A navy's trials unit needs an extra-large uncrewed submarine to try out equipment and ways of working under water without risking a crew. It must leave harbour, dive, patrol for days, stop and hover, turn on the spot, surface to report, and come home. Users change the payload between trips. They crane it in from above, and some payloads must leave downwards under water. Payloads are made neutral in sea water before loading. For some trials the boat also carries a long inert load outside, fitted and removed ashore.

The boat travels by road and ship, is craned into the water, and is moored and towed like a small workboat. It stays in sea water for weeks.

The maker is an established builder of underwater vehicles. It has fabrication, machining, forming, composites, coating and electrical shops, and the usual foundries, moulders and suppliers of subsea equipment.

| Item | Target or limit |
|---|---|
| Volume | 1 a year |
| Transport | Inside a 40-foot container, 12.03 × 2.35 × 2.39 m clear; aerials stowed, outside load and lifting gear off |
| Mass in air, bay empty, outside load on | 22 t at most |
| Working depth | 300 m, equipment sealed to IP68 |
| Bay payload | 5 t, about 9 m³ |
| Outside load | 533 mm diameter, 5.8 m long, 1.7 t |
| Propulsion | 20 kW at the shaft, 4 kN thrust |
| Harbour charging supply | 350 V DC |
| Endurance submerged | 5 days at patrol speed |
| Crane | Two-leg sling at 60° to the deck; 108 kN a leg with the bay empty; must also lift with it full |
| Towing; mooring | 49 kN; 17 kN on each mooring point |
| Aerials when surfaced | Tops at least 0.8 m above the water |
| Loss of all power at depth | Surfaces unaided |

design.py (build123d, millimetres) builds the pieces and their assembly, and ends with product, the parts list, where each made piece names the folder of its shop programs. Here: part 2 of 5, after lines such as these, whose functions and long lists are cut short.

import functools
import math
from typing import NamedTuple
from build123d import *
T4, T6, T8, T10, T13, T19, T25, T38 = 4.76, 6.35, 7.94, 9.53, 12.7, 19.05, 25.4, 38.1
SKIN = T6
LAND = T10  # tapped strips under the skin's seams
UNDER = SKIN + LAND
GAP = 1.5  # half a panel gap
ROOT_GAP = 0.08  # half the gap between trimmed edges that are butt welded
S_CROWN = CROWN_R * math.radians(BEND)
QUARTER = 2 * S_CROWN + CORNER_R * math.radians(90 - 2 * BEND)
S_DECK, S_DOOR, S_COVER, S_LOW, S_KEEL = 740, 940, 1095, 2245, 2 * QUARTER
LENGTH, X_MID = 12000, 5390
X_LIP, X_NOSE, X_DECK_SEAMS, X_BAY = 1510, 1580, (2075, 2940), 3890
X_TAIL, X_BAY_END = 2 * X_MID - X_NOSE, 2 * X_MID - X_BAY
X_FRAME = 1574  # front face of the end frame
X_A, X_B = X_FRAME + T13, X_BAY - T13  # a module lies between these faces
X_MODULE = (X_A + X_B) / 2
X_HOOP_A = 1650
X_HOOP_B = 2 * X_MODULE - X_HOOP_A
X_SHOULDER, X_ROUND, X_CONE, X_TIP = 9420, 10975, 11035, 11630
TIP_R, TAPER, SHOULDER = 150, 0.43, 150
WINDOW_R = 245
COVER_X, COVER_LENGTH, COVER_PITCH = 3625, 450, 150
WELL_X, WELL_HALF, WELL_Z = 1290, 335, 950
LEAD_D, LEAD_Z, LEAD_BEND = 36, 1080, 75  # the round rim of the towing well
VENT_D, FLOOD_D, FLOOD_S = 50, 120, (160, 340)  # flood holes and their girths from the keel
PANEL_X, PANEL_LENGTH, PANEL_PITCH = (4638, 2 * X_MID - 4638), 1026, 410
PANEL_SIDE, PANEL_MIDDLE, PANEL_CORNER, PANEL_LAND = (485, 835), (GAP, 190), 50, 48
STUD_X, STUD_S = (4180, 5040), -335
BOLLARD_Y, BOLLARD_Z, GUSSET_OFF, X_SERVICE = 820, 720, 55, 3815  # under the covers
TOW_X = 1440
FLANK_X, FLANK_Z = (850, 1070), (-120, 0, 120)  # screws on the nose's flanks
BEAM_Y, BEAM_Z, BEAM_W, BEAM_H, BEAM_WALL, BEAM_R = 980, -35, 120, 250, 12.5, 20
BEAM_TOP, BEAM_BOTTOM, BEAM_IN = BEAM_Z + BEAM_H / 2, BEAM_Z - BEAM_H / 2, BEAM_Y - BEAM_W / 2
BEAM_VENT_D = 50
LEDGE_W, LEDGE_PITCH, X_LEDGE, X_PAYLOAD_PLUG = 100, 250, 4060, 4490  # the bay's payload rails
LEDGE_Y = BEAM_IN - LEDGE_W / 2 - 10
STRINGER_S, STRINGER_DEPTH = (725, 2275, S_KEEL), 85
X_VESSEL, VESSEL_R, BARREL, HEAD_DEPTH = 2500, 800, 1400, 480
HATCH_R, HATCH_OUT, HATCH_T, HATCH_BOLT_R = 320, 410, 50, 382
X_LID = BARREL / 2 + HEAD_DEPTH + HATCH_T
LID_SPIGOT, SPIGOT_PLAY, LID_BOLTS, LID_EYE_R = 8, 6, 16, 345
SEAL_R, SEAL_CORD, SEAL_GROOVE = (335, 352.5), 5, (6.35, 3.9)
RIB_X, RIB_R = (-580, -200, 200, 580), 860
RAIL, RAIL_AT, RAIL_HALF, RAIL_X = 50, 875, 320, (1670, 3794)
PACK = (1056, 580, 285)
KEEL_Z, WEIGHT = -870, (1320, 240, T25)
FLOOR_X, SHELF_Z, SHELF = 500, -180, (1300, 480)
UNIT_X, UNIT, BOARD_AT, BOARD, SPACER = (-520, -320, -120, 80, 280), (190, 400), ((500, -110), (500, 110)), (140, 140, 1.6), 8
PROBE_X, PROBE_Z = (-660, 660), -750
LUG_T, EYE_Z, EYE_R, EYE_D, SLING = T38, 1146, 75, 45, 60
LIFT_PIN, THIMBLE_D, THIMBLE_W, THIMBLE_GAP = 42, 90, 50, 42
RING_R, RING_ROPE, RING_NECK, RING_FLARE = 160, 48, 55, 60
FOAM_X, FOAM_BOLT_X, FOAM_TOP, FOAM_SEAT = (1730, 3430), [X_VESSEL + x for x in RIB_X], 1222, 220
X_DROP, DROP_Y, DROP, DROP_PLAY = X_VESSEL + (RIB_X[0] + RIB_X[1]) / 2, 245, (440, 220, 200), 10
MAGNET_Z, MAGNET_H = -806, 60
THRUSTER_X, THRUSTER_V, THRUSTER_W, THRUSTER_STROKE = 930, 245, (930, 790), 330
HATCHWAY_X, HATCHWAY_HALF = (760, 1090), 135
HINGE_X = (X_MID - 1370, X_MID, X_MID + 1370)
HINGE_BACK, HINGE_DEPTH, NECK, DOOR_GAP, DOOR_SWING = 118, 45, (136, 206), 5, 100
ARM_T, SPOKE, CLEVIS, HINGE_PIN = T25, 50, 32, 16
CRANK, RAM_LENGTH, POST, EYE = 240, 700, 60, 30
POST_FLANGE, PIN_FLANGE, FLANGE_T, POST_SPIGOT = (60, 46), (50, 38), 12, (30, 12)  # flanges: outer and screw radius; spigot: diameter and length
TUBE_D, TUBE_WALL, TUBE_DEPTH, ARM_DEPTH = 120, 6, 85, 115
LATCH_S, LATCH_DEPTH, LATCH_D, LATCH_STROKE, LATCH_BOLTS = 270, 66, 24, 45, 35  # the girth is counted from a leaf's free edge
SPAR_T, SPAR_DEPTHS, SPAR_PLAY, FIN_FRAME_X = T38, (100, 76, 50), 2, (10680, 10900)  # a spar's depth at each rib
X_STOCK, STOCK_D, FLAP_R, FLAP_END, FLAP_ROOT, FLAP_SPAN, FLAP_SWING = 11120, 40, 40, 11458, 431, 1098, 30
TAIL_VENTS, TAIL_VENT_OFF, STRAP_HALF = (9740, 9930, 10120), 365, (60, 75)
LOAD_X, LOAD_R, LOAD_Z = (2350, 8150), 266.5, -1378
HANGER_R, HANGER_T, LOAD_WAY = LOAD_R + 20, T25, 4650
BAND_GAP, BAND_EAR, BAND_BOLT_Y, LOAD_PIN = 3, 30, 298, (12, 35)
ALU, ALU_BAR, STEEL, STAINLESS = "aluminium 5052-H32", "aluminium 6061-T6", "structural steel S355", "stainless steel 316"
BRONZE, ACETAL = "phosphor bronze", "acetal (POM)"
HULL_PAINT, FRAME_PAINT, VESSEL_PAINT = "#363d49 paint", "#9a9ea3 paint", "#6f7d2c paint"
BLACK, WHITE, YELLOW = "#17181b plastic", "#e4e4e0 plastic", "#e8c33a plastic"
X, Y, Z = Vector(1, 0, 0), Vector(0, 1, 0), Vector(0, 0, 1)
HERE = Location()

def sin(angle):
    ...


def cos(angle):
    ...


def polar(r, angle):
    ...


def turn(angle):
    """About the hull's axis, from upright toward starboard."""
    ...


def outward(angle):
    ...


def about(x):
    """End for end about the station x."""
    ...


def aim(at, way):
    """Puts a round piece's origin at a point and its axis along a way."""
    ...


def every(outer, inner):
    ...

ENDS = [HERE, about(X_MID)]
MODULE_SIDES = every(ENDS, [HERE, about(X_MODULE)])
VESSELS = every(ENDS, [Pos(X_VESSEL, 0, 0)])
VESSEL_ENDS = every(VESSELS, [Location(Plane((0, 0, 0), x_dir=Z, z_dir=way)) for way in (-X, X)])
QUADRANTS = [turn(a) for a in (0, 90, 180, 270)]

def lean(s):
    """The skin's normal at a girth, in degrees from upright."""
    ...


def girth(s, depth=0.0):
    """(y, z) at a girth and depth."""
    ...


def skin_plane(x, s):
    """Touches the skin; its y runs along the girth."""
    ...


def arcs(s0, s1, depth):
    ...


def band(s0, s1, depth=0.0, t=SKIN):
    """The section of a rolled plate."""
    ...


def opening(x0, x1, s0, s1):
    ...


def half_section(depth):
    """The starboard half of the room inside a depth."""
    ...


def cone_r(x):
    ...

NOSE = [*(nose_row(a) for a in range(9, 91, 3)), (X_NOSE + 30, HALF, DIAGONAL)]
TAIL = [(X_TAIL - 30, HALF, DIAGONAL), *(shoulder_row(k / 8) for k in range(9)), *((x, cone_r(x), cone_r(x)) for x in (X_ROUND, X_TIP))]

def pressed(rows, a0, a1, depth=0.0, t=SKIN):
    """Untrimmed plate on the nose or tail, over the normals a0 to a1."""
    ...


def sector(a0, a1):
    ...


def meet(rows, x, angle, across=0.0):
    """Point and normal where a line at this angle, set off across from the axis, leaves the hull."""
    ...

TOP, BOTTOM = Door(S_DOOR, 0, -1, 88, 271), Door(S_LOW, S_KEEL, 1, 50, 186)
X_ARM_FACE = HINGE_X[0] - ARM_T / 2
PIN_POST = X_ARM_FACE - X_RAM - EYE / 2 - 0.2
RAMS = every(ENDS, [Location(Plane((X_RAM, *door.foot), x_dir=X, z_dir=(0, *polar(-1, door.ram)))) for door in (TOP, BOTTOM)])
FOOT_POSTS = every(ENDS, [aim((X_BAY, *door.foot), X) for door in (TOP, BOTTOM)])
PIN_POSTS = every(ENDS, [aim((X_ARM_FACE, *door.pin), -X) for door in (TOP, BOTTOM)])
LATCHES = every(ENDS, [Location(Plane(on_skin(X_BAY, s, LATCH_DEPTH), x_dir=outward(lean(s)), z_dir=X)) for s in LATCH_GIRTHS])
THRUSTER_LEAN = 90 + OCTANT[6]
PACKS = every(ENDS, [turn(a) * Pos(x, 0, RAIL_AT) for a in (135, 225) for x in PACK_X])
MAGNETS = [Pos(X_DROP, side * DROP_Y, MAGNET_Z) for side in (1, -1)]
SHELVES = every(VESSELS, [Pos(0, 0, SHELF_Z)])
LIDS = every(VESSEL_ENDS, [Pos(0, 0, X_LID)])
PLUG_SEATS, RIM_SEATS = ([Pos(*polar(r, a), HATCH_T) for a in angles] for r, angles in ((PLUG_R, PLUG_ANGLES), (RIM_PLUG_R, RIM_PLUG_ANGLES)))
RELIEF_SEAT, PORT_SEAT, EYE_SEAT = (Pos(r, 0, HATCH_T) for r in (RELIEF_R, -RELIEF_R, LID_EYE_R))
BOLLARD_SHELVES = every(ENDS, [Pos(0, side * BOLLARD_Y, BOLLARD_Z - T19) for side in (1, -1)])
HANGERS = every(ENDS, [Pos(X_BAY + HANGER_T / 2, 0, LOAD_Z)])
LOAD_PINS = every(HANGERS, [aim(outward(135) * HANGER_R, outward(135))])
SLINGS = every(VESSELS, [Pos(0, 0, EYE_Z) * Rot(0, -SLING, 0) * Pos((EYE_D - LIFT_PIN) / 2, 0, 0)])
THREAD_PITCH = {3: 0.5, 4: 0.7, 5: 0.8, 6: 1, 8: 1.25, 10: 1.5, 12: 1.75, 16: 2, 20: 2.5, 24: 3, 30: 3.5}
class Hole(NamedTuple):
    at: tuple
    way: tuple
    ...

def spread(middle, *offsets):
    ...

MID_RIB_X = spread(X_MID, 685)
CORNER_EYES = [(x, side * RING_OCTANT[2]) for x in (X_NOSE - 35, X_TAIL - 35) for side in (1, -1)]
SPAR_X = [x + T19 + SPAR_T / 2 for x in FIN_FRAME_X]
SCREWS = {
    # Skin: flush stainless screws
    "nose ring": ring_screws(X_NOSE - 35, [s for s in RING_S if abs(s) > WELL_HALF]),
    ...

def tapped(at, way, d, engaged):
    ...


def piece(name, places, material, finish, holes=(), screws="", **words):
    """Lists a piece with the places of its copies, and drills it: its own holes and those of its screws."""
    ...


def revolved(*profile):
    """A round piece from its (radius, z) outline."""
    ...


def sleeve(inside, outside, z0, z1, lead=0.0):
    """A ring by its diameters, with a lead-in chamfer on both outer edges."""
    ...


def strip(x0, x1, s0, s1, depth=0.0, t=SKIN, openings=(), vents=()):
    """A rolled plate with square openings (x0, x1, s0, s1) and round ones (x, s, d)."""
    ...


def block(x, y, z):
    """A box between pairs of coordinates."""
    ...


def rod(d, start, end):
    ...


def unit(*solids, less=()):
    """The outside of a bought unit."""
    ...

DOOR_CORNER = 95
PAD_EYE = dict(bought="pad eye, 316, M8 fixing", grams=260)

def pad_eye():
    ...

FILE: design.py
@piece("Pad eye", every(ENDS, [Location(skin_plane(X_MID - 45, 895))]), STAINLESS, "stainless steel", screws="pad eyes", **PAD_EYE)
def make_pad_eye():
    return pad_eye()


@piece("Corner eye", [Location(skin_plane(x, s)) * Rot(0, 0, 180) for x, s in CORNER_EYES], STAINLESS, "stainless steel", screws="corner eyes", **PAD_EYE)
def make_corner_eye():
    """For the tag lines that steady the boat on the crane."""
    return pad_eye()


@piece("Deck stud", [Location(skin_plane(x, STUD_S)) for x in STUD_X], "PA6", WHITE, bought="lacing button 50, nylon, M6 fixing", grams=25, screws="deck studs")
def make_deck_stud():
    return revolved((0, 0), (16, 0), (16, 8), (25, 11), (25, 16), (7, 18), (7, 10), (0, 10))


# ---------------------------------------------------------------- nose and tail plating

GORE, CROWN_GORE, CORNER_GORE = 22.5, (0, 27), (45, 42)
COVER_FLATS, PANEL_FLATS, DOUBLER_FLATS = spread(THRUSTER_LEAN + 5, 32), (-7, 53), (-12, 12)


def hatchway(side, grow=0.0, aft=False):
    """The way of a thruster through the skin."""
    x0, x1 = [2 * X_MID - x for x in reversed(HATCHWAY_X)] if aft else HATCHWAY_X
    way = block((x0 - grow, x1 + grow), spread(side * THRUSTER_V, HATCHWAY_HALF + grow), (500, 1400))
    return way.moved(turn(side * THRUSTER_LEAN))


@functools.cache
def gore(middle, reach):
    """An eighth of the nose; its die reaches the normals this far to each side. The gores are welded into one fairing and dressed flush."""
    with BuildPart() as p:
        add(pressed(NOSE, middle - reach, middle + reach))
        with BuildSketch(Plane.YZ):
            add(sector(middle - GORE, middle + GORE))
            offset(amount=-ROOT_GAP, kind=Kind.INTERSECTION)
            Circle(WINDOW_R, mode=Mode.SUBTRACT)
        extrude(amount=X_NOSE - GAP, mode=Mode.INTERSECT)
    return p.part


def notched(plate, cut):
    with BuildPart() as p:
        add(plate)
        add(cut, mode=Mode.SUBTRACT)
    return p.part


@piece("Nose deck gore", [HERE], ALU, HULL_PAINT)
def make_nose_deck_gore():
    return notched(gore(*CROWN_GORE), block((WELL_X, X_NOSE + 10), (-WELL_HALF, WELL_HALF), (900, 1200)))


@piece("Nose crown gore", QUADRANTS[1::2], ALU, HULL_PAINT, screws="nose ring, nose flanks")
def make_nose_crown_gore():
    return gore(*CROWN_GORE)


@piece("Nose keel gore", QUADRANTS[2:3], ALU, HULL_PAINT, screws="nose ring")
def make_nose_keel_gore():
    return gore(*CROWN_GORE)


@piece("Flank doubler", QUADRANTS[1::2], ALU, FRAME_PAINT, screws="nose flanks")
def make_flank_doubler():
    """Stiffens the nose where it bears on a quay's fender."""
    with BuildPart() as p:
        add(pressed(NOSE, *DOUBLER_FLATS, SKIN, LAND))
        add(block((FLANK_X[0] - 30, FLANK_X[1] + 30), spread(0, FLANK_Z[-1] + 30), (800, 1200)), mode=Mode.INTERSECT)
    return p.part


@piece("Nose shoulder gore", QUADRANTS[::3], ALU, HULL_PAINT, screws="nose ring, corner eyes")
def make_nose_shoulder_gore():
    return gore(*CORNER_GORE)


@piece("Nose bilge gore right", QUADRANTS[1:2], ALU, HULL_PAINT, screws="nose ring")
def make_nose_bilge_gore_right():
    return notched(gore(*CORNER_GORE), hatchway(1).moved(turn(-90)))


@piece("Nose bilge gore left", QUADRANTS[2:3], ALU, HULL_PAINT, screws="nose ring")
def make_nose_bilge_gore_left():
    return notched(gore(*CORNER_GORE), hatchway(-1).moved(turn(180)))


@functools.cache
def thruster_cover(aft):
    with BuildPart() as p:
        add(pressed(TAIL if aft else NOSE, *COVER_FLATS))
        add(hatchway(1, -2 * GAP, aft), mode=Mode.INTERSECT)
    return p.part


@piece("Nose cover right", [HERE], ALU, HULL_PAINT, screws="thruster covers")
def make_nose_cover_right():
    return thruster_cover(False)


@piece("Nose cover left", [HERE], ALU, HULL_PAINT, screws="thruster covers")
def make_nose_cover_left():
    return mirror(thruster_cover(False), Plane.XZ)


@piece("Tail cover left", [HERE], ALU, HULL_PAINT, screws="thruster covers")
def make_tail_cover_left():
    return mirror(thruster_cover(True), Plane.XZ)


@piece("Tail cover right", [HERE], ALU, HULL_PAINT, screws="thruster covers")
def make_tail_cover_right():
    return thruster_cover(True)


def spar_way(angle, x, play):
    return block(spread(x, SPAR_T / 2 + play), spread(0, SPAR_DEPTHS[0] / 2 + play), (300, 800)).moved(turn(angle))


def tail_vents(across, stations=TAIL_VENTS):
    return [Hole(tuple(p), tuple(-n), VENT_D, 12) for p, n in (meet(TAIL, x, 0, across) for x in stations)]


def spar_notch(x):
    """Where a tail panel is pressed along its thruster's way, its notches are trimmed along that way too."""
    reach = SPAR_T / 2 + 8
    edge = meet(TAIL, x + reach, 45, -SPAR_DEPTHS[0] / 2 - 8)[0].dot(outward(THRUSTER_LEAN)) - 4
    return block(spread(x, reach), (edge, edge + 100), (200, 900)).moved(turn(THRUSTER_LEAN - 90))


@functools.cache
def tail_panel(thruster=False):
    """An eighth of the tail, from a crown's middle to the fin on its right."""
    if thruster:
        return notched(tail_panel(), [hatchway(1, aft=True).moved(turn(-90)), *map(spar_notch, SPAR_X)])
    with BuildPart() as p:
        add(pressed(TAIL, *PANEL_FLATS))
        with BuildSketch(Plane.YZ.offset(X_TAIL + GAP)):
            add(sector(0, 45))
            offset(amount=-GAP, kind=Kind.INTERSECTION)
        extrude(amount=X_CONE - X_TAIL - 2 * GAP, mode=Mode.INTERSECT)
        add([spar_way(45, x, 8) for x in SPAR_X], mode=Mode.SUBTRACT)
    return p.part


@piece("Tail panel right", [turn(a) for a in (0, 180, 270)], ALU, HULL_PAINT, tail_vents(TAIL_VENT_OFF), screws="tail ring, tail seams")
def make_tail_panel_right():
    return tail_panel()


@piece("Tail panel left", [turn(a) for a in (0, 90, 180)], ALU, HULL_PAINT, tail_vents(-TAIL_VENT_OFF), screws="tail ring, tail seams")
def make_tail_panel_left():
    return mirror(tail_panel(), Plane.XZ)


@piece("Thruster panel right", [turn(90)], ALU, HULL_PAINT, tail_vents(0.9 * TAIL_VENT_OFF, TAIL_VENTS[::2]), screws="tail ring, tail seams")
def make_thruster_panel_right():
    return tail_panel(True)


@piece("Thruster panel left", [turn(-90)], ALU, HULL_PAINT, tail_vents(-0.9 * TAIL_VENT_OFF, TAIL_VENTS[::2]), screws="tail ring, tail seams")
def make_thruster_panel_left():
    return mirror(tail_panel(True), Plane.XZ)


SLANT = math.hypot(1, TAPER)
TAIL_END = Location(Plane((X_TIP, 0, 0), x_dir=Z, z_dir=-X))
RING_X = spread(X_CONE, 50)
TIP_INSIDE = [(95, SKIN), (cone_r(X_TIP - SKIN) - SKIN * SLANT, SKIN), (cone_r(X_CONE + GAP) - SKIN * SLANT, X_TIP - X_CONE - GAP)]
STOCK_WAYS = [Hole((*polar(cone_r(X_STOCK) + 15, a), X_TIP - X_STOCK), (*polar(-1, a), 0), 46, 45) for a in (45, 135, 225, 315)]


def spun_rim(inside, t):
    """The outer corner of a spun cone's square-cut rim."""
    r, z = inside
    return r + t / SLANT, z - t * TAPER / SLANT


@piece("Tail tip", [TAIL_END], ALU, HULL_PAINT, STOCK_WAYS, screws="tail tip, wedges")
def make_tail_tip():
    return revolved((95, 0), (TIP_R, 0), spun_rim(TIP_INSIDE[-1], SKIN), *reversed(TIP_INSIDE))


# ---------------------------------------------------------------- bay doors

DOOR_X = (X_BAY + DOOR_GAP, X_BAY_END - DOOR_GAP)
PANELS = every(ENDS, [Pos(x, 0, 0) for x in PANEL_X])


def panel_corners(x, girths, inset=0.0):
    """What rounds the corners of a vent panel: girths are (its edge, +1 or -1 outward from the panel)."""
    tools = []
    for s, out in girths:
        for way in (-1, 1):
            with BuildPart() as p:
                with BuildSketch(skin_plane(x + way * (PANEL_LENGTH / 2 - PANEL_CORNER), s - out * PANEL_CORNER)):
                    with Locations((way * PANEL_CORNER * 0.8, out * PANEL_CORNER * 0.8)):
                        Rectangle(PANEL_CORNER * 1.3, PANEL_CORNER * 1.3)
                    Circle(PANEL_CORNER - inset, mode=Mode.SUBTRACT)
                extrude(amount=40, both=True)
            tools.append(p.part)
    return tools


def door_strake(s0, s1, s_notch):
    """Notched for two vent panels, whose far corners are round."""
    return notched(strip(*DOOR_X, s0, s1), [notched(opening(*spread(x, PANEL_LENGTH / 2), s0 - 10, s_notch), panel_corners(x, [(s_notch, 1)])) for x in PANEL_X])


@piece("Top door", ENDS, ALU, HULL_PAINT, screws="vent panels, deck studs")
def make_top_door():
    return door_strake(GAP, PANEL_SIDE[0], PANEL_MIDDLE[1])


@piece("Door shoulder", ENDS, ALU, HULL_PAINT, screws="vent panels, pad eyes")
def make_door_shoulder():
    """The leaf's outer strake is rolled alone, then butt welded and dressed flush."""
    with BuildPart() as p:
        add(door_strake(PANEL_SIDE[0], S_DOOR - DOOR_GAP, PANEL_SIDE[1]))
        for x, way in ((X_BAY + DOOR_CORNER, -1), (X_BAY_END - DOOR_CORNER, 1)):
            with BuildSketch(skin_plane(x, S_DOOR - 45)):
                with Locations((way * 60, 15)):
                    Rectangle(120, 130)
                with Locations((0, 45 - DOOR_CORNER)):
                    Circle(DOOR_CORNER - 3, mode=Mode.SUBTRACT)
            extrude(amount=40, both=True, mode=Mode.SUBTRACT)
    return p.part


def vent_panel(s0, s1, s_vents):
    plate = strip(*spread(0, PANEL_LENGTH / 2 - 2 * GAP), s0, s1, vents=[(x, s_vents, VENT_D) for x in spread(0, 0, PANEL_PITCH)])
    return notched(plate, panel_corners(0, [(s1 + 2 * GAP, 1)], 2 * GAP))


@piece("Side vent panel", PANELS, ALU, HULL_PAINT, screws="vent panels")
def make_side_vent_panel():
    return vent_panel(PANEL_SIDE[0] + 2 * GAP, PANEL_SIDE[1] - 2 * GAP, sum(PANEL_SIDE) / 2)


@piece("Middle vent panel", PANELS, ALU, HULL_PAINT, screws="vent panels")
def make_middle_vent_panel():
    return vent_panel(PANEL_MIDDLE[0], PANEL_MIDDLE[1] - 2 * GAP, 0)


@piece("Side vent frame", PANELS, ALU, HULL_PAINT, screws="vent panels")
def make_side_vent_frame():
    s0, s1 = PANEL_SIDE
    windows = [(*spread(0, PANEL_LENGTH / 2 - PANEL_LAND), *span) for span in ((s0 + PANEL_LAND, S_CROWN - 15), (S_CROWN + 15, s1 - PANEL_LAND))]
    return strip(*spread(0, PANEL_LENGTH / 2 + 45), s0 - PANEL_LAND, s1 + PANEL_LAND, SKIN, LAND, windows)


@piece("Middle vent frame", PANELS, ALU, HULL_PAINT, screws="vent panels")
def make_middle_vent_frame():
    window = (*spread(0, PANEL_LENGTH / 2 - PANEL_LAND), 0, PANEL_MIDDLE[1] - PANEL_LAND)
    return strip(*spread(0, PANEL_LENGTH / 2 + 45), 20, PANEL_MIDDLE[1] + PANEL_LAND, SKIN, LAND, [window])


def bottom_door():
    """Half a leaf, with the notch for the load's hanger."""
    floods = [(x, S_KEEL - s, FLOOD_D) for x in spread(MID_RIB_X[0], 0, 260, 520) for s in FLOOD_S]
    return strip(DOOR_X[0], X_MID, S_LOW + DOOR_GAP - GAP, S_KEEL - GAP, openings=[(X_BAY, X_BAY + HANGER_T + DOOR_GAP, S_KEEL - 215, S_KEEL + 10)], vents=floods)


@piece("Bottom door right", ENDS, ALU, HULL_PAINT)
def make_bottom_door_right():
    return bottom_door()


@piece("Bottom door left", ENDS[::-1], ALU, HULL_PAINT)
def make_bottom_door_left():
    return mirror(bottom_door(), Plane.XZ)


def tube_at(door):
    return girth(door.edge + door.sense * 480, TUBE_DEPTH)


def gooseneck(door):
    """Rib and hinge arm in one: the neck curls round the fixed skin's edge."""
    swept = DOOR_SWING + 8
    with BuildPart() as p:
        with BuildSketch(Plane.YZ.offset(-ARM_T / 2)):
            with Locations(door.pivot):
                Circle(NECK[1])
                Circle(NECK[0], mode=Mode.SUBTRACT)
            add(Face(Wire.make_polygon([door.pivot, *(door.spoke(400, a) for a in (-30, 40, swept))])), mode=Mode.INTERSECT)
            add(half_section(SKIN), mode=Mode.INTERSECT)
            add(band(*sorted((door.edge + door.sense * 40, door.free - door.sense * 30)), SKIN, ARM_DEPTH))
            with Locations(girth(door.edge + door.sense * 480, TUBE_DEPTH + 10)):
                Circle(TUBE_D / 2 + 20)
            with Locations(Pos(*door.pivot) * Rot(0, 0, door.along - door.sense * swept)):
                Circle(SPOKE / 2 + 1)
                Rectangle(NECK[1] - 4, SPOKE, align=(Align.MIN, Align.CENTER))
            with Locations(Pos(*door.pin) * Rot(0, 0, door.along - door.sense * door.crank)):
                SlotCenterPoint((-25, 0), (0, 0), 2 * PIN_FLANGE[0] + 10)
            with Locations(tube_at(door)):
                Circle(TUBE_D / 2, mode=Mode.SUBTRACT)
        extrude(amount=ARM_T)
    return p.part


ARMS = every(ENDS, [Pos(x, 0, 0) for x in HINGE_X])


def pivot_hole(door, t, d):
    return Hole((-t / 2, *door.pivot), (1, 0, 0), d - 0.5, t + 5, ream=d)


def spigot_hole(x, where, t):
    return Hole((x, *where), (1, 0, 0), POST_SPIGOT[0] - 0.5, t + 5, ream=POST_SPIGOT[0])


def arm_holes(door):
    """For the hinge's bush, the ram's pin and the latch's bolt."""
    latch = Hole((-ARM_T / 2, *girth(door.s_latch, LATCH_DEPTH)), (1, 0, 0), LATCH_D + 1, ARM_T + 5)
    return [pivot_hole(door, ARM_T, 24), spigot_hole(-ARM_T / 2, door.pin, ARM_T), latch]


@piece("Top arm", ARMS, ALU, FRAME_PAINT, arm_holes(TOP), screws="ram pins")
def make_top_arm():
    return gooseneck(TOP)


@piece("Bottom arm", ARMS, ALU, FRAME_PAINT, arm_holes(BOTTOM), screws="ram pins")
def make_bottom_arm():
    return gooseneck(BOTTOM)


TUBE_LENGTH = HINGE_X[2] - HINGE_X[0] + ARM_T + 10


TUBES = every(ENDS, [aim((X_MID, *tube_at(door)), X) for door in (TOP, BOTTOM)])


@piece("Torque tube", TUBES, ALU_BAR, FRAME_PAINT)
def make_torque_tube():
    """It carries the ram's torque to the far arm, which lags by under 5 mm: the latch's taper takes that up."""
    return sleeve(TUBE_D - 2 * TUBE_WALL, TUBE_D, -TUBE_LENGTH / 2, TUBE_LENGTH / 2)


@piece("Tube cap", every(TUBES, [side * Pos(0, 0, TUBE_LENGTH / 2) for side in (HERE, Rot(180, 0, 0))]), ALU_BAR, FRAME_PAINT)
def make_tube_cap():
    """Welded on, so that the tube stays dry and buoys its door."""
    with BuildPart() as p:
        with BuildSketch():
            Circle(TUBE_D / 2 - 2)
        extrude(amount=T10)
    return p.part


HINGES = every(ENDS, [Location(Plane((x, *door.pivot), x_dir=-outward(lean(door.s_pivot)), z_dir=way)) for door in (TOP, BOTTOM) for x, way in zip(HINGE_X, (-X, X, X))])
CLEVIS_OUT = CLEVIS / 2 + T13
CLIP_Z = CLEVIS_OUT + 0.3


@piece("Hinge bush", HINGES, ACETAL, WHITE)
def make_hinge_bush():
    return sleeve(HINGE_PIN + 0.2, 24.08, *spread(0, CLEVIS / 2 - 0.3), 0.8)


@piece("Hinge pin", HINGES, STAINLESS, "stainless steel")
def make_hinge_pin():
    r, head, end = HINGE_PIN / 2 - 0.03, -CLEVIS_OUT - 5, CLIP_Z + 6
    groove = [(r, CLIP_Z), (6, CLIP_Z), (6, CLIP_Z + 1.35), (r, CLIP_Z + 1.35)]  # for a DIN 6799 clip, size 12
    return revolved((0, head), (10.2, head), (11, head + 0.8), (11, -CLEVIS_OUT), (r, -CLEVIS_OUT), *groove, (r, end - 1), (r - 1, end), (0, end))


@piece("Hinge clip", every(HINGES, [Pos(0, 0, CLIP_Z)]), "stainless spring steel 301", "stainless steel", bought="DIN6799 12")
def make_hinge_clip():
    return unit(rod(23, (0, 0, 0), (0, 0, 1.3)), less=[rod(12, (0, 0, -1), (0, 0, 2)), block((-15, 0), (-5.1, 5.1), (-1, 2))])


POST_END, PIN_END = POST + EYE + 1, PIN_POST + EYE + 1


def post(flange, neck, shoulder, end):
    """Its spigot takes the ram's push in a reamed hole, and its flange's four screws take the moment."""
    r, length = POST_SPIGOT[0] / 2 - 0.02, POST_SPIGOT[1]
    foot = [(0, -length), (r - 1, -length), (r, 1 - length), (r, 0), (flange, 0), (flange, FLANGE_T - 1), (flange - 1, FLANGE_T)]
    return revolved(*foot, (neck, FLANGE_T), (neck, shoulder - 1), (neck - 1, shoulder), (12.47, shoulder), (12.47, end - 1), (11.5, end), (0, end))

@piece("Ram post", FOOT_POSTS, STAINLESS, "stainless steel", screws="ram feet, foot washers")
def make_ram_post():
    return post(POST_FLANGE[0], 28, POST, POST_END)


@piece("Ram pin", PIN_POSTS, STAINLESS, "stainless steel", screws="ram pins, pin washers")
def make_ram_pin():
    """Short, so that the ram pushes close to the arm's plane."""
    return post(PIN_FLANGE[0], 22, PIN_POST, PIN_END)


@piece("Ram washer", every(FOOT_POSTS, [Pos(0, 0, POST_END)]) + every(PIN_POSTS, [Pos(0, 0, PIN_END)]), STAINLESS, "stainless steel", bought="end washer 8.4 x 36 x 4, A4", grams=30)
def make_ram_washer():
    return sleeve(8.4, 36, 0, 4)


RAM = "subsea linear actuator, ball screw, 48 V 400 W, 12 kN, 18 kN peak, stroke 400, with brake, encoder and CAN drive"


def eye(z, d):
    return rod(d, (-EYE / 2 + 0.3, 0, z), (EYE / 2 - 0.3, 0, z))


@piece("Ram case", RAMS, STAINLESS, BLACK, bought=RAM, grams=19000)
def make_ram_case():
    return unit(eye(0, 64), rod(28, (0, 0, 20), (0, 0, 50)), rod(96, (0, 0, 45), (0, 0, 300)), rod(70, (0, 0, 300), (0, 0, 640)),
                less=[rod(25, (-20, 0, 0), (20, 0, 0)), rod(36.1, (0, 0, 150), (0, 0, 650))])


@piece("Ram rod", RAMS, STAINLESS, "stainless steel", bought=RAM, grams=4000)
def make_ram_rod():
    return unit(eye(RAM_LENGTH, 54), rod(36, (0, 0, 160), (0, 0, 660)), rod(26, (0, 0, 660), (0, 0, 682)), less=[rod(25, (-20, 0, RAM_LENGTH), (20, 0, RAM_LENGTH))])


# A leaf shuts on a seat at each bulkhead, where a tapered bolt locks its end arm; the rams then carry nothing.
LATCH = "subsea locking pin actuator, 48 V 40 W, 2 kN, stroke 45, duplex bolt 24 for 20 kN of shear, with end switches and CAN drive"
LATCH_LENGTH = 110


@piece("Latch case", LATCHES, STAINLESS, BLACK, bought=LATCH, grams=2400, screws="latches")
def make_latch_case():
    flange = block(spread(0, LATCH_BOLTS + 11), spread(0, LATCH_BOLTS + 11), (0, FLANGE_T))
    return unit(flange, rod(70, (0, 0, 0), (0, 0, LATCH_LENGTH)), less=[rod(LATCH_D + 0.1, (0, 0, FLANGE_T), (0, 0, LATCH_LENGTH))])


@piece("Latch bolt", LATCHES, STAINLESS, "stainless steel", bought=LATCH, grams=330)
def make_latch_bolt():
    r, root, tip = LATCH_D / 2, FLANGE_T + LATCH_STROKE + 0.1, LATCH_LENGTH + LATCH_STROKE
    return revolved((0, root), (r, root), (r, tip - 14), (r - 6, tip), (0, tip))


@piece("Door seat", LATCHES, STEEL, FRAME_PAINT)
def make_door_seat():
    top, reach = LATCH_DEPTH - SKIN - ARM_DEPTH - 0.02, X_ARM_FACE + ARM_T + 5 - X_BAY
    with BuildPart() as p:
        with BuildSketch(Plane.XZ):
            Polygon((top, 0), (top, reach - 6), (top - 3, reach), (top - 30, reach), (top - 100, 0), align=None)
        extrude(amount=T19 / 2, both=True)
    return p.part


# ---------------------------------------------------------------- frames

TRUNK_WAYS, HOSE_WAY = ((995, 230), (985, 400)), (420, 940)
END_WAYS = [(*HOSE_WAY, 100), (860, 420, 100), (420, -860, 100)]
BULKHEAD_WAYS = [(*TRUNK_WAYS[1], 100), (720, -380, 240), (700, -690, 200), (0, 540, 160)]


def web(x, bore, ways):
    """ways: (y, z, diameter) of the openings for cables and water; one more floods the beam."""
    with BuildPart() as p:
        with BuildSketch(Plane.YZ.offset(x)):
            add(half_section(UNDER))
            Circle(bore, mode=Mode.SUBTRACT)
            for y, z, d in [*ways, (BEAM_Y, BEAM_Z, BEAM_VENT_D)]:
                with Locations((y, z)):
                    Circle(d / 2, mode=Mode.SUBTRACT)
        extrude(amount=T13)
    return p.part


@piece("End frame half", every(ENDS, [HERE, about(X_FRAME + T13 / 2)]), STEEL, FRAME_PAINT, screws="end frames, stringers, tail frame, frame struts, logs, collars")
def make_end_frame_half():
    return web(X_FRAME, VESSEL_R - 20, END_WAYS)


@piece("Bulkhead half", every(ENDS, [HERE, about(X_B + T13 / 2)]), STEEL, FRAME_PAINT, [spigot_hole(X_B, door.foot, T13) for door in (TOP, BOTTOM)],
       screws="bay joints, stringers, hangers, modem, anodes, ram feet, latches, mast guides, mast lifts")
def make_bulkhead_half():
    return web(X_B, HATCH_OUT + 10, BULKHEAD_WAYS)


@piece("End hoop", every(ENDS, QUADRANTS), STEEL, FRAME_PAINT, screws="nose ring, tail ring, module rings, corner eyes")
def make_end_hoop():
    return strip(X_LIP, X_HOOP_A, 0, QUARTER, SKIN, LAND)


@piece("Bulkhead hoop", every(ENDS, QUADRANTS), STEEL, FRAME_PAINT, screws="belly")
def make_bulkhead_hoop():
    return strip(X_HOOP_B, X_BAY, 0, QUARTER, SKIN, LAND)


def beam(x0, x1):
    with BuildPart() as p:
        with BuildSketch(Plane.YZ.offset(x0)):
            with Locations((BEAM_Y, BEAM_Z)):
                RectangleRounded(BEAM_W, BEAM_H, BEAM_R)
                RectangleRounded(BEAM_W - 2 * BEAM_WALL, BEAM_H - 2 * BEAM_WALL, BEAM_R - BEAM_WALL, mode=Mode.SUBTRACT)
        extrude(amount=x1 - x0)
    return p.part


def beam_vents(x0, x1):
    """Near each end, air leaves by the top and water by the bottom."""
    return [Hole((x, BEAM_Y, BEAM_Z + way * BEAM_H / 2), (0, 0, -way), 25, BEAM_WALL + 10) for x in (x0 + 50, x1 - 50) for way in (-1, 1)]


MODULE_BEAM_X, BAY_BEAM_X = (X_A + T19, X_B - T38), (X_BAY + T38, X_BAY_END - T38)


@piece("Module beam", every(ENDS, [HERE, Pos(0, -2 * BEAM_Y, 0)]), STEEL, FRAME_PAINT, beam_vents(*MODULE_BEAM_X), screws="vessel feet")
def make_module_beam():
    return beam(*MODULE_BEAM_X)


@piece("Bay beam", ENDS, STEEL, FRAME_PAINT, beam_vents(*BAY_BEAM_X))
def make_bay_beam():
    return beam(*BAY_BEAM_X)


def socket_hole(x, y, z):
    return Hole((x, y, z), (0, 0, -1), 21, T19 + 10, 24, T19 + 6)


HARD_POINTS = [tapped((X_MID + LEDGE_PITCH * k, LEDGE_Y, BEAM_Z), (0, 0, -1), 16, T19) for k in range(-3, 4)]


@piece("Payload rail", ENDS, STEEL, FRAME_PAINT, [*HARD_POINTS, socket_hole(2 * X_MID - X_PAYLOAD_PLUG, LEDGE_Y, BEAM_Z)], screws="trays")
def make_payload_rail():
    """A payload's cradle rests on both rails and is screwed to their M16 holes; the doors carry none of it."""
    return unit(block((X_LEDGE, 2 * X_MID - X_LEDGE), (BEAM_IN - LEDGE_W, BEAM_IN), (BEAM_Z - T19, BEAM_Z)))


def flange(width, height, t):
    with BuildPart() as p:
        with BuildSketch(Plane.YZ):
            RectangleRounded(width, height, 15)
            Circle(BEAM_VENT_D / 2, mode=Mode.SUBTRACT)  # floods the beam
        extrude(amount=t)
    return p.part


@piece("Beam flange", every(ENDS, [Pos(X_A, y, BEAM_Z) for y in (BEAM_Y, -BEAM_Y)]), STEEL, FRAME_PAINT, screws="end frames")
def make_beam_flange():
    return flange(BEAM_W + 30, BEAM_H + 170, T19)


JOINT_FLANGES = every(ENDS, [Pos(X_B - T38, y, BEAM_Z) for y in (BEAM_Y, -BEAM_Y)]) + every(ENDS, [Pos(x, BEAM_Y, BEAM_Z) for x in (X_BAY, X_BAY_END - T38)])


@piece("Joint flange", JOINT_FLANGES, STEEL, FRAME_PAINT, screws="bay joints")
def make_joint_flange():
    """A 2 g snatch with 5 t in the bay bends the joint with 250 kN m: 205 kN on a bolt whose proof load is 337 kN."""
    return flange(BEAM_W + 40, BEAM_H + 180, T38)


LAND_X = (X_HOOP_A + 1, X_HOOP_B - 1)
STRINGERS = [side * Location(skin_plane(X_MODULE, s)) for s in STRINGER_S[:2] for side in MODULE_SIDES] + every(ENDS, [Location(skin_plane(X_MODULE, S_KEEL))])


@piece("Stringer", STRINGERS, ALU, FRAME_PAINT, screws="stringers")
def make_stringer():
    half, step = (X_B - X_A) / 2, (X_HOOP_B - X_HOOP_A) / 2 - 1
    edge = [(half, -STRINGER_DEPTH), (half, -UNDER - 12), (step, -UNDER - 12), (step, -UNDER - 0.1)]
    with BuildPart() as p:
        with BuildSketch(Plane.XZ):
            Polygon(*edge, *((-x, z) for x, z in reversed(edge)), align=None)
        extrude(amount=T19 / 2, both=True)
    return p.part


@piece("Deck land", MODULE_SIDES, ALU, FRAME_PAINT, screws="deck, cover strips")
def make_deck_land():
    return strip(*LAND_X, 560, S_DECK + 65, SKIN, LAND, [(*spread(x, 220), 540, 700) for x in LAND_X])


@piece("Low land", MODULE_SIDES, ALU, FRAME_PAINT, screws="low seam")
def make_low_land():
    return strip(*LAND_X, *spread(S_LOW, 70), SKIN, LAND)


@piece("Keel land", ENDS, ALU, FRAME_PAINT, screws="belly")
def make_keel_land():
    return strip(*LAND_X, *spread(S_KEEL, 70), SKIN, LAND)


RIB_STATIONS = sorted([x + way * (CLEVIS + T13) / 2 for x in HINGE_X for way in (-1, 1)] + MID_RIB_X)
BAY_LAND_X, WALL_Z = spread(X_MID, 1470), (20, 520)


@piece("Bay rib", every(ENDS, [Pos(x, 0, 0) for x in RIB_STATIONS]), STEEL, FRAME_PAINT, [pivot_hole(door, T13, HINGE_PIN) for door in (TOP, BOTTOM)])
def make_bay_rib():
    s0, s1 = S_DOOR + 8, S_LOW - 8
    inner = [girth(s0, UNDER), girth(s0, 95), (BEAM_IN, WALL_Z[1] + 10), (BEAM_IN, BEAM_Z - BEAM_H / 2 - 60), girth(s1, 70), girth(s1, UNDER)]
    with BuildPart() as p:
        with BuildSketch(Plane.YZ.offset(-T13 / 2)):
            add(Face(Wire([*arcs(s0, s1, UNDER), *Wire.make_polygon(inner, close=False).edges()])))
            with Locations((BEAM_Y - 20, BEAM_Z)):
                RectangleRounded(BEAM_W + 40, BEAM_H + 0.6, BEAM_R - 4, mode=Mode.SUBTRACT)
            with Locations(*TRUNK_WAYS):
                Circle(32, mode=Mode.SUBTRACT)  # ways for the trunk cables
        extrude(amount=T13)
    return p.part


@piece("Bay wall", ENDS, STEEL, FRAME_PAINT)
def make_bay_wall():
    with BuildPart() as p:
        with BuildSketch(Plane.XZ.offset(-BEAM_IN)):
            with Locations((X_MID, sum(WALL_Z) / 2)):
                RectangleRounded(2800, WALL_Z[1] - WALL_Z[0], 20)
        extrude(amount=T4)
    return p.part


@piece("Door land", ENDS, STEEL, FRAME_PAINT, screws="bay sides")
def make_door_land():
    return strip(*BAY_LAND_X, S_DOOR + 8, S_DOOR + 72, SKIN, LAND)


@piece("Sill land", ENDS, STEEL, FRAME_PAINT, screws="bay sides")
def make_sill_land():
    return strip(*BAY_LAND_X, S_LOW - 75, S_LOW - 8, SKIN, LAND)


@piece("Middle land", ENDS, STEEL, FRAME_PAINT, screws="bay sides")
def make_middle_land():
    return strip(*spread(X_MID, 65), S_DOOR + 74, S_LOW - 77, SKIN, LAND)


@piece("Rib land", every(ENDS, [Pos(x, 0, 0) for x in MID_RIB_X]), STEEL, FRAME_PAINT, screws="bay sides")
def make_rib_land():
    return strip(-30, 30, S_DOOR + 74, S_LOW - 77, SKIN, LAND)


X_SHELF_END = COVER_X - 170


@piece("Bollard shelf", BOLLARD_SHELVES, STEEL, FRAME_PAINT, [socket_hole(X_SERVICE, 0, T19)], screws="bollards")
def make_bollard_shelf():
    with BuildPart() as p:
        with BuildSketch():
            Polygon((X_SHELF_END, -70), (X_B, -100), (X_B, 100), (X_SHELF_END, 70), align=None)
        extrude(amount=T19)
    return p.part


@piece("Bollard gusset", every(BOLLARD_SHELVES, [Pos(0, y, 0) for y in spread(0, GUSSET_OFF)]), STEEL, FRAME_PAINT)
def make_bollard_gusset():
    with BuildPart() as p:
        with BuildSketch(Plane.XZ):
            Polygon((X_SHELF_END, 0), (X_SHELF_END, -15), (X_B - 15, -300), (X_B, -300), (X_B, 0), align=None)
        extrude(amount=T6 / 2, both=True)
    return p.part


@piece("Bollard", every(BOLLARD_SHELVES, [Pos(x, 0, T19) for x in spread(COVER_X, 95)]), STAINLESS, "stainless steel", screws="bollards")
def make_bollard():
    return revolved((0, 0), (48, 0), (50, 2), (50, 12), (27, 50), (27, 130), (38, 150), (38, 160), (34, 164), (0, 164))


WELL_PAINT = "#c9ccd0 paint"
LEAD_X, LEAD_Y = (WELL_X + LEAD_D / 2 + 2, X_LIP - 5), WELL_HALF - LEAD_D / 2 - 2
WELL_FRONT, WELL_IN, WELL_TOP = LEAD_X[0] - T10 / 2, LEAD_Y - T10 / 2, LEAD_Z - LEAD_D / 2


@piece("Well floor", [HERE], STEEL, WELL_PAINT, screws="tow eye")
def make_well_floor():
    """With its sides it is a bracket, welded to the end frame."""
    with BuildPart() as p:
        with BuildSketch(Plane.XY.offset(WELL_Z - T19)):
            Polygon(*((x, y * (WELL_HALF + 5)) for x, y in ((WELL_X - 5, -1), (X_FRAME, -1), (X_FRAME, 1), (WELL_X - 5, 1))), align=None)
            with Locations((1350, -250), (1350, 250)):
                Circle(15, mode=Mode.SUBTRACT)
        extrude(amount=T19)
    return p.part


@piece("Well front", [HERE], STEEL, WELL_PAINT)
def make_well_front():
    with BuildPart() as p:
        with BuildSketch(Plane.YZ.offset(WELL_FRONT)):
            Polygon((-WELL_IN, WELL_Z), (WELL_IN, WELL_Z), (WELL_IN, WELL_TOP), (-WELL_IN, WELL_TOP), align=None)
        extrude(amount=T10)
    return p.part


@piece("Well side", [Pos(0, side * LEAD_Y, 0) for side in (1, -1)], STEEL, WELL_PAINT)
def make_well_side():
    with BuildPart() as p:
        with BuildSketch(Plane.XZ):
            Polygon((WELL_FRONT, WELL_Z), (X_FRAME, WELL_Z), (X_FRAME, WELL_TOP), (WELL_FRONT, WELL_TOP), align=None)
        extrude(amount=T10 / 2, both=True)
    return p.part


@piece("Fairlead", [HERE], STAINLESS, "stainless steel")
def make_fairlead():
    """The tow line runs over this round rim, 10 mm above the skin, and the well's walls carry its 28 kN to the end frame."""
    front, back = LEAD_X
    with BuildPart() as p:
        with BuildLine(Plane.XY.offset(LEAD_Z)) as line:
            FilletPolyline((back, -LEAD_Y), (front, -LEAD_Y), (front, LEAD_Y), (back, LEAD_Y), radius=LEAD_BEND)
        with BuildSketch(Plane((back, -LEAD_Y, LEAD_Z), z_dir=X)):
            Circle(LEAD_D / 2)
        sweep(path=line.line)
    return p.part


@piece("Towing eye", [Pos(TOW_X, 0, WELL_Z)], STAINLESS, "stainless steel", bought="towing eye on a plate, 316, 5 t", grams=6300, screws="tow eye")
def make_towing_eye():
    return unit(block((-55, 55), (-150, 150), (0, 15)), rod(130, (0, -18, 55), (0, 18, 55)), less=[rod(64, (0, -20, 62), (0, 20, 62)), block((-70, 70), (-20, 20), (-20, 0))])


ANODE_KEYS = "anodes, frame anodes, tail anodes"
ANODES = [aim(screw.deep(25), -Vector(screw.way)) for key in ANODE_KEYS.split(", ") for screw in SCREWS[key]]


@piece("Anode", ANODES, "zinc", "zinc", bought="zinc disc anode 150 x 25", grams=2850, screws=ANODE_KEYS)
def make_anode():
    return revolved((0, 0), (75, 0), (75, 12), (63, 25), (0, 25))


def half_band(way):
    """The upper (1) or lower (-1) half of the clamp round the load, with its ears."""
    with BuildSketch() as s:
        Circle(HANGER_R)
        with Locations((0, way * (BAND_GAP + BAND_EAR / 2 + 5 * (way > 0)))):
            Rectangle(2 * BAND_BOLT_Y + 34, BAND_EAR + 10 * (way > 0))
        with Locations((0, way * (BAND_GAP + 200))):
            Rectangle(700, 400, mode=Mode.INTERSECT)
    return s.sketch


@piece("Load hanger", HANGERS, STEEL, HULL_PAINT, screws="hangers, bands")
def make_load_hanger():
    top = -895 - LOAD_Z
    with BuildPart() as p:
        with BuildSketch(Plane.YZ):
            add(half_band(1))
            Polygon((-175, top), (-200, 150), (200, 150), (175, top), align=None)
            Circle(LOAD_R, mode=Mode.SUBTRACT)
            with Locations((0, top)):
                SlotOverall(360, 40, 90, mode=Mode.SUBTRACT)  # clears the keel stringer's screws
        extrude(amount=HANGER_T / 2, both=True)
    return p.part


@piece("Load band", HANGERS, STEEL, HULL_PAINT, [tapped(outward(135) * HANGER_R, -outward(135), LOAD_PIN[0], HANGER_R - LOAD_R)], screws="bands")
def make_load_band():
    """Two screws draw it up to the hanger across a gap, and so clamp the load."""
    with BuildPart() as p:
        with BuildSketch(Plane.YZ):
            add(half_band(-1))
            Circle(LOAD_R, mode=Mode.SUBTRACT)
        extrude(amount=HANGER_T / 2, both=True)
    return p.part


LOAD = aim((LOAD_X[0], 0, LOAD_Z), X)


@piece("Dummy load", [LOAD], STEEL, "#17403a paint", bought="inert dummy load for trim trials, 533 x 5800", grams=1700000, prop=True)
def make_dummy_load():
    """A plain weight with no inside and no release; a screw in each band pegs it lengthwise."""
    length = LOAD_X[1] - LOAD_X[0]
    nose = [(150 + (LOAD_R - 150) * sin(a), 620 * (1 - cos(a))) for a in range(0, 91, 10)]
    sockets = [rod(LOAD_PIN[0] + 2, (0, 0, 0), (0, 0, -LOAD_PIN[1] - 3)).moved(LOAD.inverse() * pin) for pin in LOAD_PINS]
    return unit(revolved((0, 0), *nose, (LOAD_R, length - 330), (LOAD_R - 12, length - 310), (LOAD_R - 30, length), (0, length)), less=sockets)


# ---------------------------------------------------------------- pressure vessels
# The working depth is 300 m, 3 MPa; the walls first yield near 6 MPa.

INSIDE_R, RIM = VESSEL_R - T19, 15


@piece("Barrel half", every(VESSELS, [HERE, turn(180)]), STEEL, VESSEL_PAINT)
def make_barrel_half():
    with BuildPart() as p:
        with BuildSketch(Plane.YZ):
            Circle(VESSEL_R)
            Circle(INSIDE_R, mode=Mode.SUBTRACT)
            Rectangle(2 * VESSEL_R + 10, VESSEL_R + 10, align=(Align.CENTER, Align.MIN), mode=Mode.INTERSECT)
        extrude(amount=BARREL / 2, both=True)
    return p.part


def dish(flat, radius, depth, t, bore, bands):
    """Inside and outside (radius, z) of a spun head: a flat pole, then an ellipse out to an upright rim."""
    start = math.degrees(math.asin(flat / radius))
    tall = (depth - RIM - t) / cos(start)
    angles = [start + (90 - start) * k / bands for k in range(bands + 1)]
    inside = [(bore, t), *((radius * sin(a), depth - RIM - tall * cos(a)) for a in angles), (radius, depth)]
    slopes = [math.degrees(math.atan2(b[1] - a[1], b[0] - a[0])) for a, b in zip(inside, inside[1:])]
    outside = [(bore, 0)]
    for (r, z), before, after in zip(inside[1:], slopes, slopes[1:]):
        mitre = t / cos((after - before) / 2)
        outside.append((r + mitre * sin((before + after) / 2), z - mitre * cos((before + after) / 2)))
    return inside, outside + [(radius + t, depth)]


HEAD = dish(HATCH_OUT + 5, INSIDE_R, HEAD_DEPTH, T19, HATCH_R, 12)


@piece("Vessel head", every(VESSEL_ENDS, [Pos(0, 0, BARREL / 2 + HEAD_DEPTH) * Rot(180, 0, 0)]), STEEL, VESSEL_PAINT)
def make_vessel_head():
    return revolved(*HEAD[1], *reversed(HEAD[0]))


@piece("Hatch ring", every(VESSEL_ENDS, [Pos(0, 0, X_LID - HATCH_T)]), STAINLESS, "stainless steel", screws="lids")
def make_hatch_ring():
    """Stainless, so that the seals' face cannot pit, and with blind holes only. It is welded to the loose head, and its face is then ground flat."""
    return sleeve(2 * HATCH_R, 2 * HATCH_OUT, 0, HATCH_T)


PLUG_HOLES = [Hole(tuple(seat.position), (0, 0, -1), 21, HATCH_T + LID_SPIGOT + 10, 24, HATCH_T + LID_SPIGOT + 6) for seat in (*PLUG_SEATS, *RIM_SEATS, RELIEF_SEAT, PORT_SEAT)]
LID_EYE = (10, 17)  # thread and its length
LID_SPIGOT_R = HATCH_R - SPIGOT_PLAY / 2


@piece("Lid", LIDS, ALU_BAR, "dark grey anodised aluminium", [*PLUG_HOLES, tapped(EYE_SEAT.position, -Z, *LID_EYE)], screws="lids")
def make_lid():
    """Its spigot leads it into the ring's unmachined bore, and its flange bears on the ring's face with both seals."""
    width, depth = SEAL_GROOVE
    with BuildPart() as p:
        Cylinder(HATCH_OUT, HATCH_T, align=(Align.CENTER, Align.CENTER, Align.MIN))
        Cylinder(LID_SPIGOT_R, LID_SPIGOT, align=(Align.CENTER, Align.CENTER, Align.MAX))
        with BuildSketch():
            for r in reversed(SEAL_R):
                Circle(r + width / 2)
                Circle(r - width / 2, mode=Mode.SUBTRACT)
        extrude(amount=depth, mode=Mode.SUBTRACT)
    return p.part


LID_SEALS = every(LIDS, [Pos(0, 0, SEAL_GROOVE[1] / 2)])


@piece("Inner lid seal", LID_SEALS, "rubber NBR", "black rubber", bought="ORING 665x5")
def make_inner_lid_seal():
    return Solid.make_torus(SEAL_R[0], SEAL_CORD / 2)


@piece("Outer lid seal", LID_SEALS, "rubber NBR", "black rubber", bought="ORING 700x5")
def make_outer_lid_seal():
    return Solid.make_torus(SEAL_R[1], SEAL_CORD / 2)


PLUG_METAL = (ALU_BAR, "dark grey anodised aluminium")  # the lids' own alloy, so that neither eats the other
PLUG = dict(bought="subsea bulkhead connector M24, hard-anodised shell, keyed wet-mate plug, face O-ring, 600 V 80 A", grams=160)
PLUG_THREAD = [{"male": True, "d": 24, "pitch": 3, "from": [0, 0, 0], "to": [0, 0, -HATCH_T]}]


def connector():
    with BuildPart() as p:
        with BuildSketch():
            RegularPolygon(18, 6, major_radius=False)
        extrude(amount=14)
        add([rod(28, (0, 0, 14), (0, 0, 40)), rod(24, (0, 0, 0), (0, 0, -HATCH_T))])
    return p.part


SOCKETS = [lid * seat for k, lid in enumerate(LIDS) for seat in PLUG_SEATS + RIM_SEATS * (k % 2)]


@piece("Lid connector", SOCKETS, *PLUG_METAL, threads=PLUG_THREAD, **PLUG)
def make_lid_connector():
    return connector()


def port_body(d, height):
    """A fitting with the connectors' thread and hexagon."""
    return unit(nut(36, 1, 14), rod(d, (0, 0, 0), (0, 0, height)), rod(24, (0, 0, 0), (0, 0, -HATCH_T)))


@piece("Blanking plug", every(LIDS[::2], RIM_SEATS), *PLUG_METAL, threads=PLUG_THREAD, bought="subsea blanking plug M24, hard-anodised, face O-ring", grams=100)
def make_blanking_plug():
    return port_body(24, 14)


@piece("Relief valve", every(LIDS, [RELIEF_SEAT]), *PLUG_METAL, threads=PLUG_THREAD, bought="subsea housing relief valve M24, hard-anodised, opens outward at 0.2 bar", grams=130)
def make_relief_valve():
    return port_body(32, 34)


@piece("Vent plug", every(LIDS, [PORT_SEAT]), *PLUG_METAL, threads=PLUG_THREAD, bought="subsea vacuum test and vent port M24, hard-anodised, with a captive bleed screw", grams=120)
def make_vent_plug():
    """The seals are proved through it with a vacuum before a dive, and the vessel is bled before a lid is undone."""
    return port_body(22, 36)


@piece("Lid eye", every(LIDS, [EYE_SEAT]), STAINLESS, "stainless steel", bought="eye bolt DIN 580 M10, A4", grams=110,
       threads=[{"male": True, "d": LID_EYE[0], "pitch": THREAD_PITCH[LID_EYE[0]], "from": [0, 0, 0], "to": [0, 0, -LID_EYE[1]]}])
def make_lid_eye():
    ring = Solid.make_torus(17.5, 5, Plane((0, 0, 23), z_dir=Y))
    return unit(ring, rod(25, (0, 0, 0), (0, 0, 8)), rod(LID_EYE[0], (0, 0, 0), (0, 0, -LID_EYE[1])))


SERVICE = every(BOLLARD_SHELVES, [Pos(X_SERVICE, 0, T19)])
PAYLOAD_SOCKETS = every(ENDS, [Pos(X_PAYLOAD_PLUG, -LEDGE_Y, BEAM_Z)])


@piece("Payload socket", PAYLOAD_SOCKETS, STAINLESS, "stainless steel", threads=PLUG_THREAD, bought="subsea socket M24 with its sealing cap, 48 V 10 A and Ethernet", grams=350)
def make_payload_socket():
    return connector()


@piece("Shore socket", SERVICE[3:], STAINLESS, "stainless steel", threads=PLUG_THREAD, bought="subsea charging socket M24 with its sealing cap and pilot pin, 600 V 80 A", grams=350)
def make_shore_socket():
    return connector()


@piece("Service plug", SERVICE[1:2], STAINLESS, "stainless steel", threads=PLUG_THREAD, bought="subsea battery isolating plug M24 in its socket, lockable, 24 V 5 A", grams=380)
def make_service_plug():
    """Pulled, it opens every pack's contactors, whatever the key says."""
    return connector()


@piece("Fill valve", SERVICE[::2], STAINLESS, "stainless steel", threads=PLUG_THREAD, bought="air charging valve M24 with non-return valve and cap, 300 bar", grams=330)
def make_fill_valve():
    return connector()


def rib_ring(way):
    """Half a stiffening ring, for the top (1) or the bottom (-1)."""
    with BuildSketch() as s:
        Circle(RIB_R)
        if way > 0:
            Polygon((600, BEAM_TOP + T19), (BEAM_Y + 45, BEAM_TOP + T19), (BEAM_Y + 45, BEAM_TOP + 60), (760, 390), align=None)
            with Locations(Rot(0, 0, -45) * Pos(0, RIB_R)):
                Rectangle(2 * FOAM_SEAT, 90, align=(Align.CENTER, Align.MAX))
        else:
            Polygon((0, KEEL_Z), (130, KEEL_Z), (130, -700), (0, -700), align=None)
            with Locations(*(Rot(0, 0, -135) * Pos(v, RAIL_AT - RAIL) for v in (-RAIL_HALF, RAIL_HALF))):
                Rectangle(RAIL + 20, 90, align=(Align.CENTER, Align.MAX))
                Rectangle(RAIL + 20, RAIL, align=(Align.CENTER, Align.MIN), mode=Mode.SUBTRACT)
        with Locations((0, way * 600)):
            Rectangle(1200, 1200, align=(Align.MIN, Align.CENTER), mode=Mode.INTERSECT)
        mirror(about=Plane.YZ)
        Circle(VESSEL_R, mode=Mode.SUBTRACT)
    return s.sketch


RIBS = every(VESSELS, [Pos(x, 0, 0) for x in RIB_X])


@piece("Upper rib", RIBS, STEEL, VESSEL_PAINT, screws="foam")
def make_upper_rib():
    with BuildPart() as p:
        extrude(Plane.YZ * rib_ring(1), T19 / 2, both=True)
    return p.part


@piece("Lower rib", RIBS, STEEL, VESSEL_PAINT)
def make_lower_rib():
    with BuildPart() as p:
        extrude(Plane.YZ * rib_ring(-1), T19 / 2, both=True)
    return p.part


def pad(length, width, t=T19):
    with BuildPart() as p:
        with BuildSketch():
            RectangleRounded(length, width, 10)
        extrude(amount=t)
    return p.part


@piece("Vessel foot", every(RIBS, [Pos(0, y, BEAM_TOP) for y in (BEAM_Y, -BEAM_Y)]), STEEL, VESSEL_PAINT, screws="vessel feet")
def make_vessel_foot():
    """In the slings the side beams hang from these feet."""
    return pad(140, 110)


@piece("Keel pad", every(RIBS, [Pos(0, 0, KEEL_Z - T19)]), STEEL, VESSEL_PAINT, screws="weights")
def make_keel_pad():
    return pad(140, 240)


@piece("Trim weight", every(VESSELS[:1], [Pos(0, 0, KEEL_Z - T19 - WEIGHT[2])]), "mild steel S235", "black paint", screws="weights")
def make_trim_weight():
    return pad(*WEIGHT)


@piece("Magnet bracket", MAGNETS, STEEL, VESSEL_PAINT, screws="magnets")
def make_magnet_bracket():
    """Welded between the first two ribs."""
    return unit(block(spread(0, (RIB_X[1] - RIB_X[0] - T19) / 2), spread(0, 55), (0, T19)))


@piece("Weight release", MAGNETS, STAINLESS, BLACK, grams=11000, screws="magnets",
       bought="subsea drop-weight release, electro-permanent magnet 10 kN, 24 V 5 W, with its own battery, depth switch and timer")
def make_weight_release():
    return unit(block(spread(0, 140), spread(0, 55), (-12, 0)), block(spread(0, 105), spread(0, 55), (-MAGNET_H, 0)))


@piece("Drop weight", every(MAGNETS, [Pos(0, 0, -MAGNET_H)]), "mild steel S235", "black paint")
def make_drop_weight():
    """It hangs on its magnet over an opening in the belly, ahead of the load."""
    return unit(block(spread(0, DROP[0] / 2), spread(0, DROP[1] / 2), (-DROP[2], 0)))


@piece("Battery rail", every(ENDS, [turn(a) * Pos(0, v, RAIL_AT - RAIL / 2) for a in (135, 225) for v in (-RAIL_HALF, RAIL_HALF)]), STEEL, VESSEL_PAINT, screws="packs")
def make_battery_rail():
    return unit(block(RAIL_X, spread(0, RAIL / 2), spread(0, RAIL / 2)))


@piece("Battery pack", PACKS, ALU_BAR, BLACK, grams=370000, screws="packs",
       bought="pressure-tolerant lithium-ion pack 350 V 52 kWh, with protection, thermistors, fuse, CAN port, and a contactor in each pole that opens without 24 V enable")
def make_battery_pack():
    length, width, height = PACK
    return unit(block(spread(0, length / 2), spread(0, width / 2), (0, height)), block(spread(0, length / 2), spread(0, RAIL_HALF + 22), (0, 15)))


@piece("Lifting lug", VESSELS, STEEL, "white paint", [Hole((0, -LUG_T / 2, EYE_Z), (0, 1, 0), EYE_D, LUG_T + 20)])
def make_lifting_lug():
    """One plate with a closed eye, notched over all four ribs and welded to them and to the barrel."""
    flank = [(RIB_X[-1] + 40, VESSEL_R), (RIB_X[-1] + 40, RIB_R + 30), (RIB_X[2], 990), (EYE_R * cos(35), EYE_Z + EYE_R * sin(35))]
    with BuildPart() as p:
        with BuildSketch(Plane.XZ):
            Polygon(*flank, *((-x, z) for x, z in reversed(flank)), align=None)
            with Locations((0, EYE_Z)):
                Circle(EYE_R)
            with Locations(*((x, RIB_R) for x in RIB_X)):
                Rectangle(T19 + 2, 100, align=(Align.CENTER, Align.MAX), mode=Mode.SUBTRACT)
        extrude(amount=LUG_T / 2, both=True)
    return p.part


FORGED, GALVANISED, THIMBLE_OUT = "alloy steel 42CrMo4", "#d5d7d9 paint", THIMBLE_GAP / 2 + THIMBLE_W
LIFT_THREAD = {"d": LIFT_PIN, "pitch": 4.5}


@piece("Lifting ring", SLINGS, "HDPE", WHITE, bought="sleeved HMPE rope lifting strop 48 with two thimble eyes, 17 t", grams=3200)
def make_lifting_ring():
    """Each sling pulls 108 kN; the pin yields at 440 kN, the lug's eye at 820 kN."""
    leg = (THIMBLE_GAP + THIMBLE_W) / 2
    flare = math.degrees(math.acos((leg + RING_FLARE) / (RING_R + RING_FLARE)))
    with BuildPart() as p:
        with BuildLine() as line:
            neck = Line((LIFT_PIN / 2 + 4, leg), (RING_NECK, leg))
            out = JernArc(neck @ 1, neck % 1, RING_FLARE, flare)
            bow = JernArc(out @ 1, out % 1, RING_R, -2 * (90 + flare))
            back = JernArc(bow @ 1, bow % 1, RING_FLARE, flare)
            Line(back @ 1, (LIFT_PIN / 2 + 4, -leg))
        with BuildSketch(Plane(neck @ 0, z_dir=X)):
            Circle(RING_ROPE / 2)
        sweep(path=line.line)
        add([rod(THIMBLE_D, Y * side * THIMBLE_GAP / 2, Y * side * THIMBLE_OUT) for side in (1, -1)])
        add(rod(LIFT_PIN + 0.1, -Y * 100, Y * 100), mode=Mode.SUBTRACT)
    return p.part

@piece("Lifting pin", every(SLINGS, [aim(-Y * THIMBLE_OUT, -Y)]), FORGED, GALVANISED, bought="shackle bolt 42, 17 t", grams=2600,
       threads=[{"male": True, **LIFT_THREAD, "from": [0, 0, -2 * THIMBLE_OUT], "to": [0, 0, -2 * THIMBLE_OUT - 45]}])
def make_lifting_pin():
    return unit(nut(65, 1, 22), rod(LIFT_PIN, (0, 0, 22), (0, 0, -2 * THIMBLE_OUT - 45)))


@piece("Lifting pin nut", every(SLINGS, [aim(Y * THIMBLE_OUT, Y)]), FORGED, GALVANISED, bought="self-locking shackle nut M42", grams=600,
       threads=[{"male": False, **LIFT_THREAD, "from": [0, 0, 0], "to": [0, 0, 34]}])
def make_lifting_pin_nut():
    return nut(65, LIFT_PIN, 34)


@piece("Vessel floor", every(VESSELS, [Pos(x, 0, 0) for x in (-FLOOR_X, FLOOR_X)]), STEEL, VESSEL_PAINT, screws="shelves")
def make_vessel_floor():
    """A trestle, open below so that a leak runs to the probe."""
    with BuildPart() as p:
        with BuildSketch(Plane.YZ):
            Circle(INSIDE_R)
            Polygon((-280, SHELF_Z), (-480, -800), (480, -800), (280, SHELF_Z), align=None, mode=Mode.INTERSECT)
            Polygon((-235, SHELF_Z - 60), (-415, -800), (415, -800), (235, SHELF_Z - 60), align=None, mode=Mode.SUBTRACT)
        extrude(amount=T19 / 2, both=True)
    return p.part


@piece("Leak probe", every(VESSELS, [Pos(x, 0, 0) for x in PROBE_X]), "PVC", BLACK, bought="leak probe, two pins on a pad, closes when wet", grams=60)
def make_leak_probe():
    """One lies at each end of the barrel, so that the first water reaches one at any pitch."""
    with BuildPart() as p:
        add(block((-30, 30), (-20, 20), (-VESSEL_R, PROBE_Z)))
        add(rod(2 * INSIDE_R, -X * 50, X * 50), mode=Mode.INTERSECT)
    return p.part


@piece("Shelf", SHELVES, ALU, "aluminium", screws="shelves, units, boards")
def make_shelf():
    return pad(*SHELF, T10)


UNITS = (("Navigator", "Computer", "Computer", "Converter", "Standby supply"), ("Inverter", "Contactor box", "Computer", "Converter", "Standby supply"))
UNIT_HEIGHT = {"Navigator": 200, "Computer": 170, "Inverter": 260, "Contactor box": 280, "Converter": 220, "Standby supply": 240}


def on_shelves(name):
    return [shelf * Pos(x, 0, T10) for shelf, row in zip(SHELVES, UNITS) for x, kind in zip(UNIT_X, row) if kind == name]
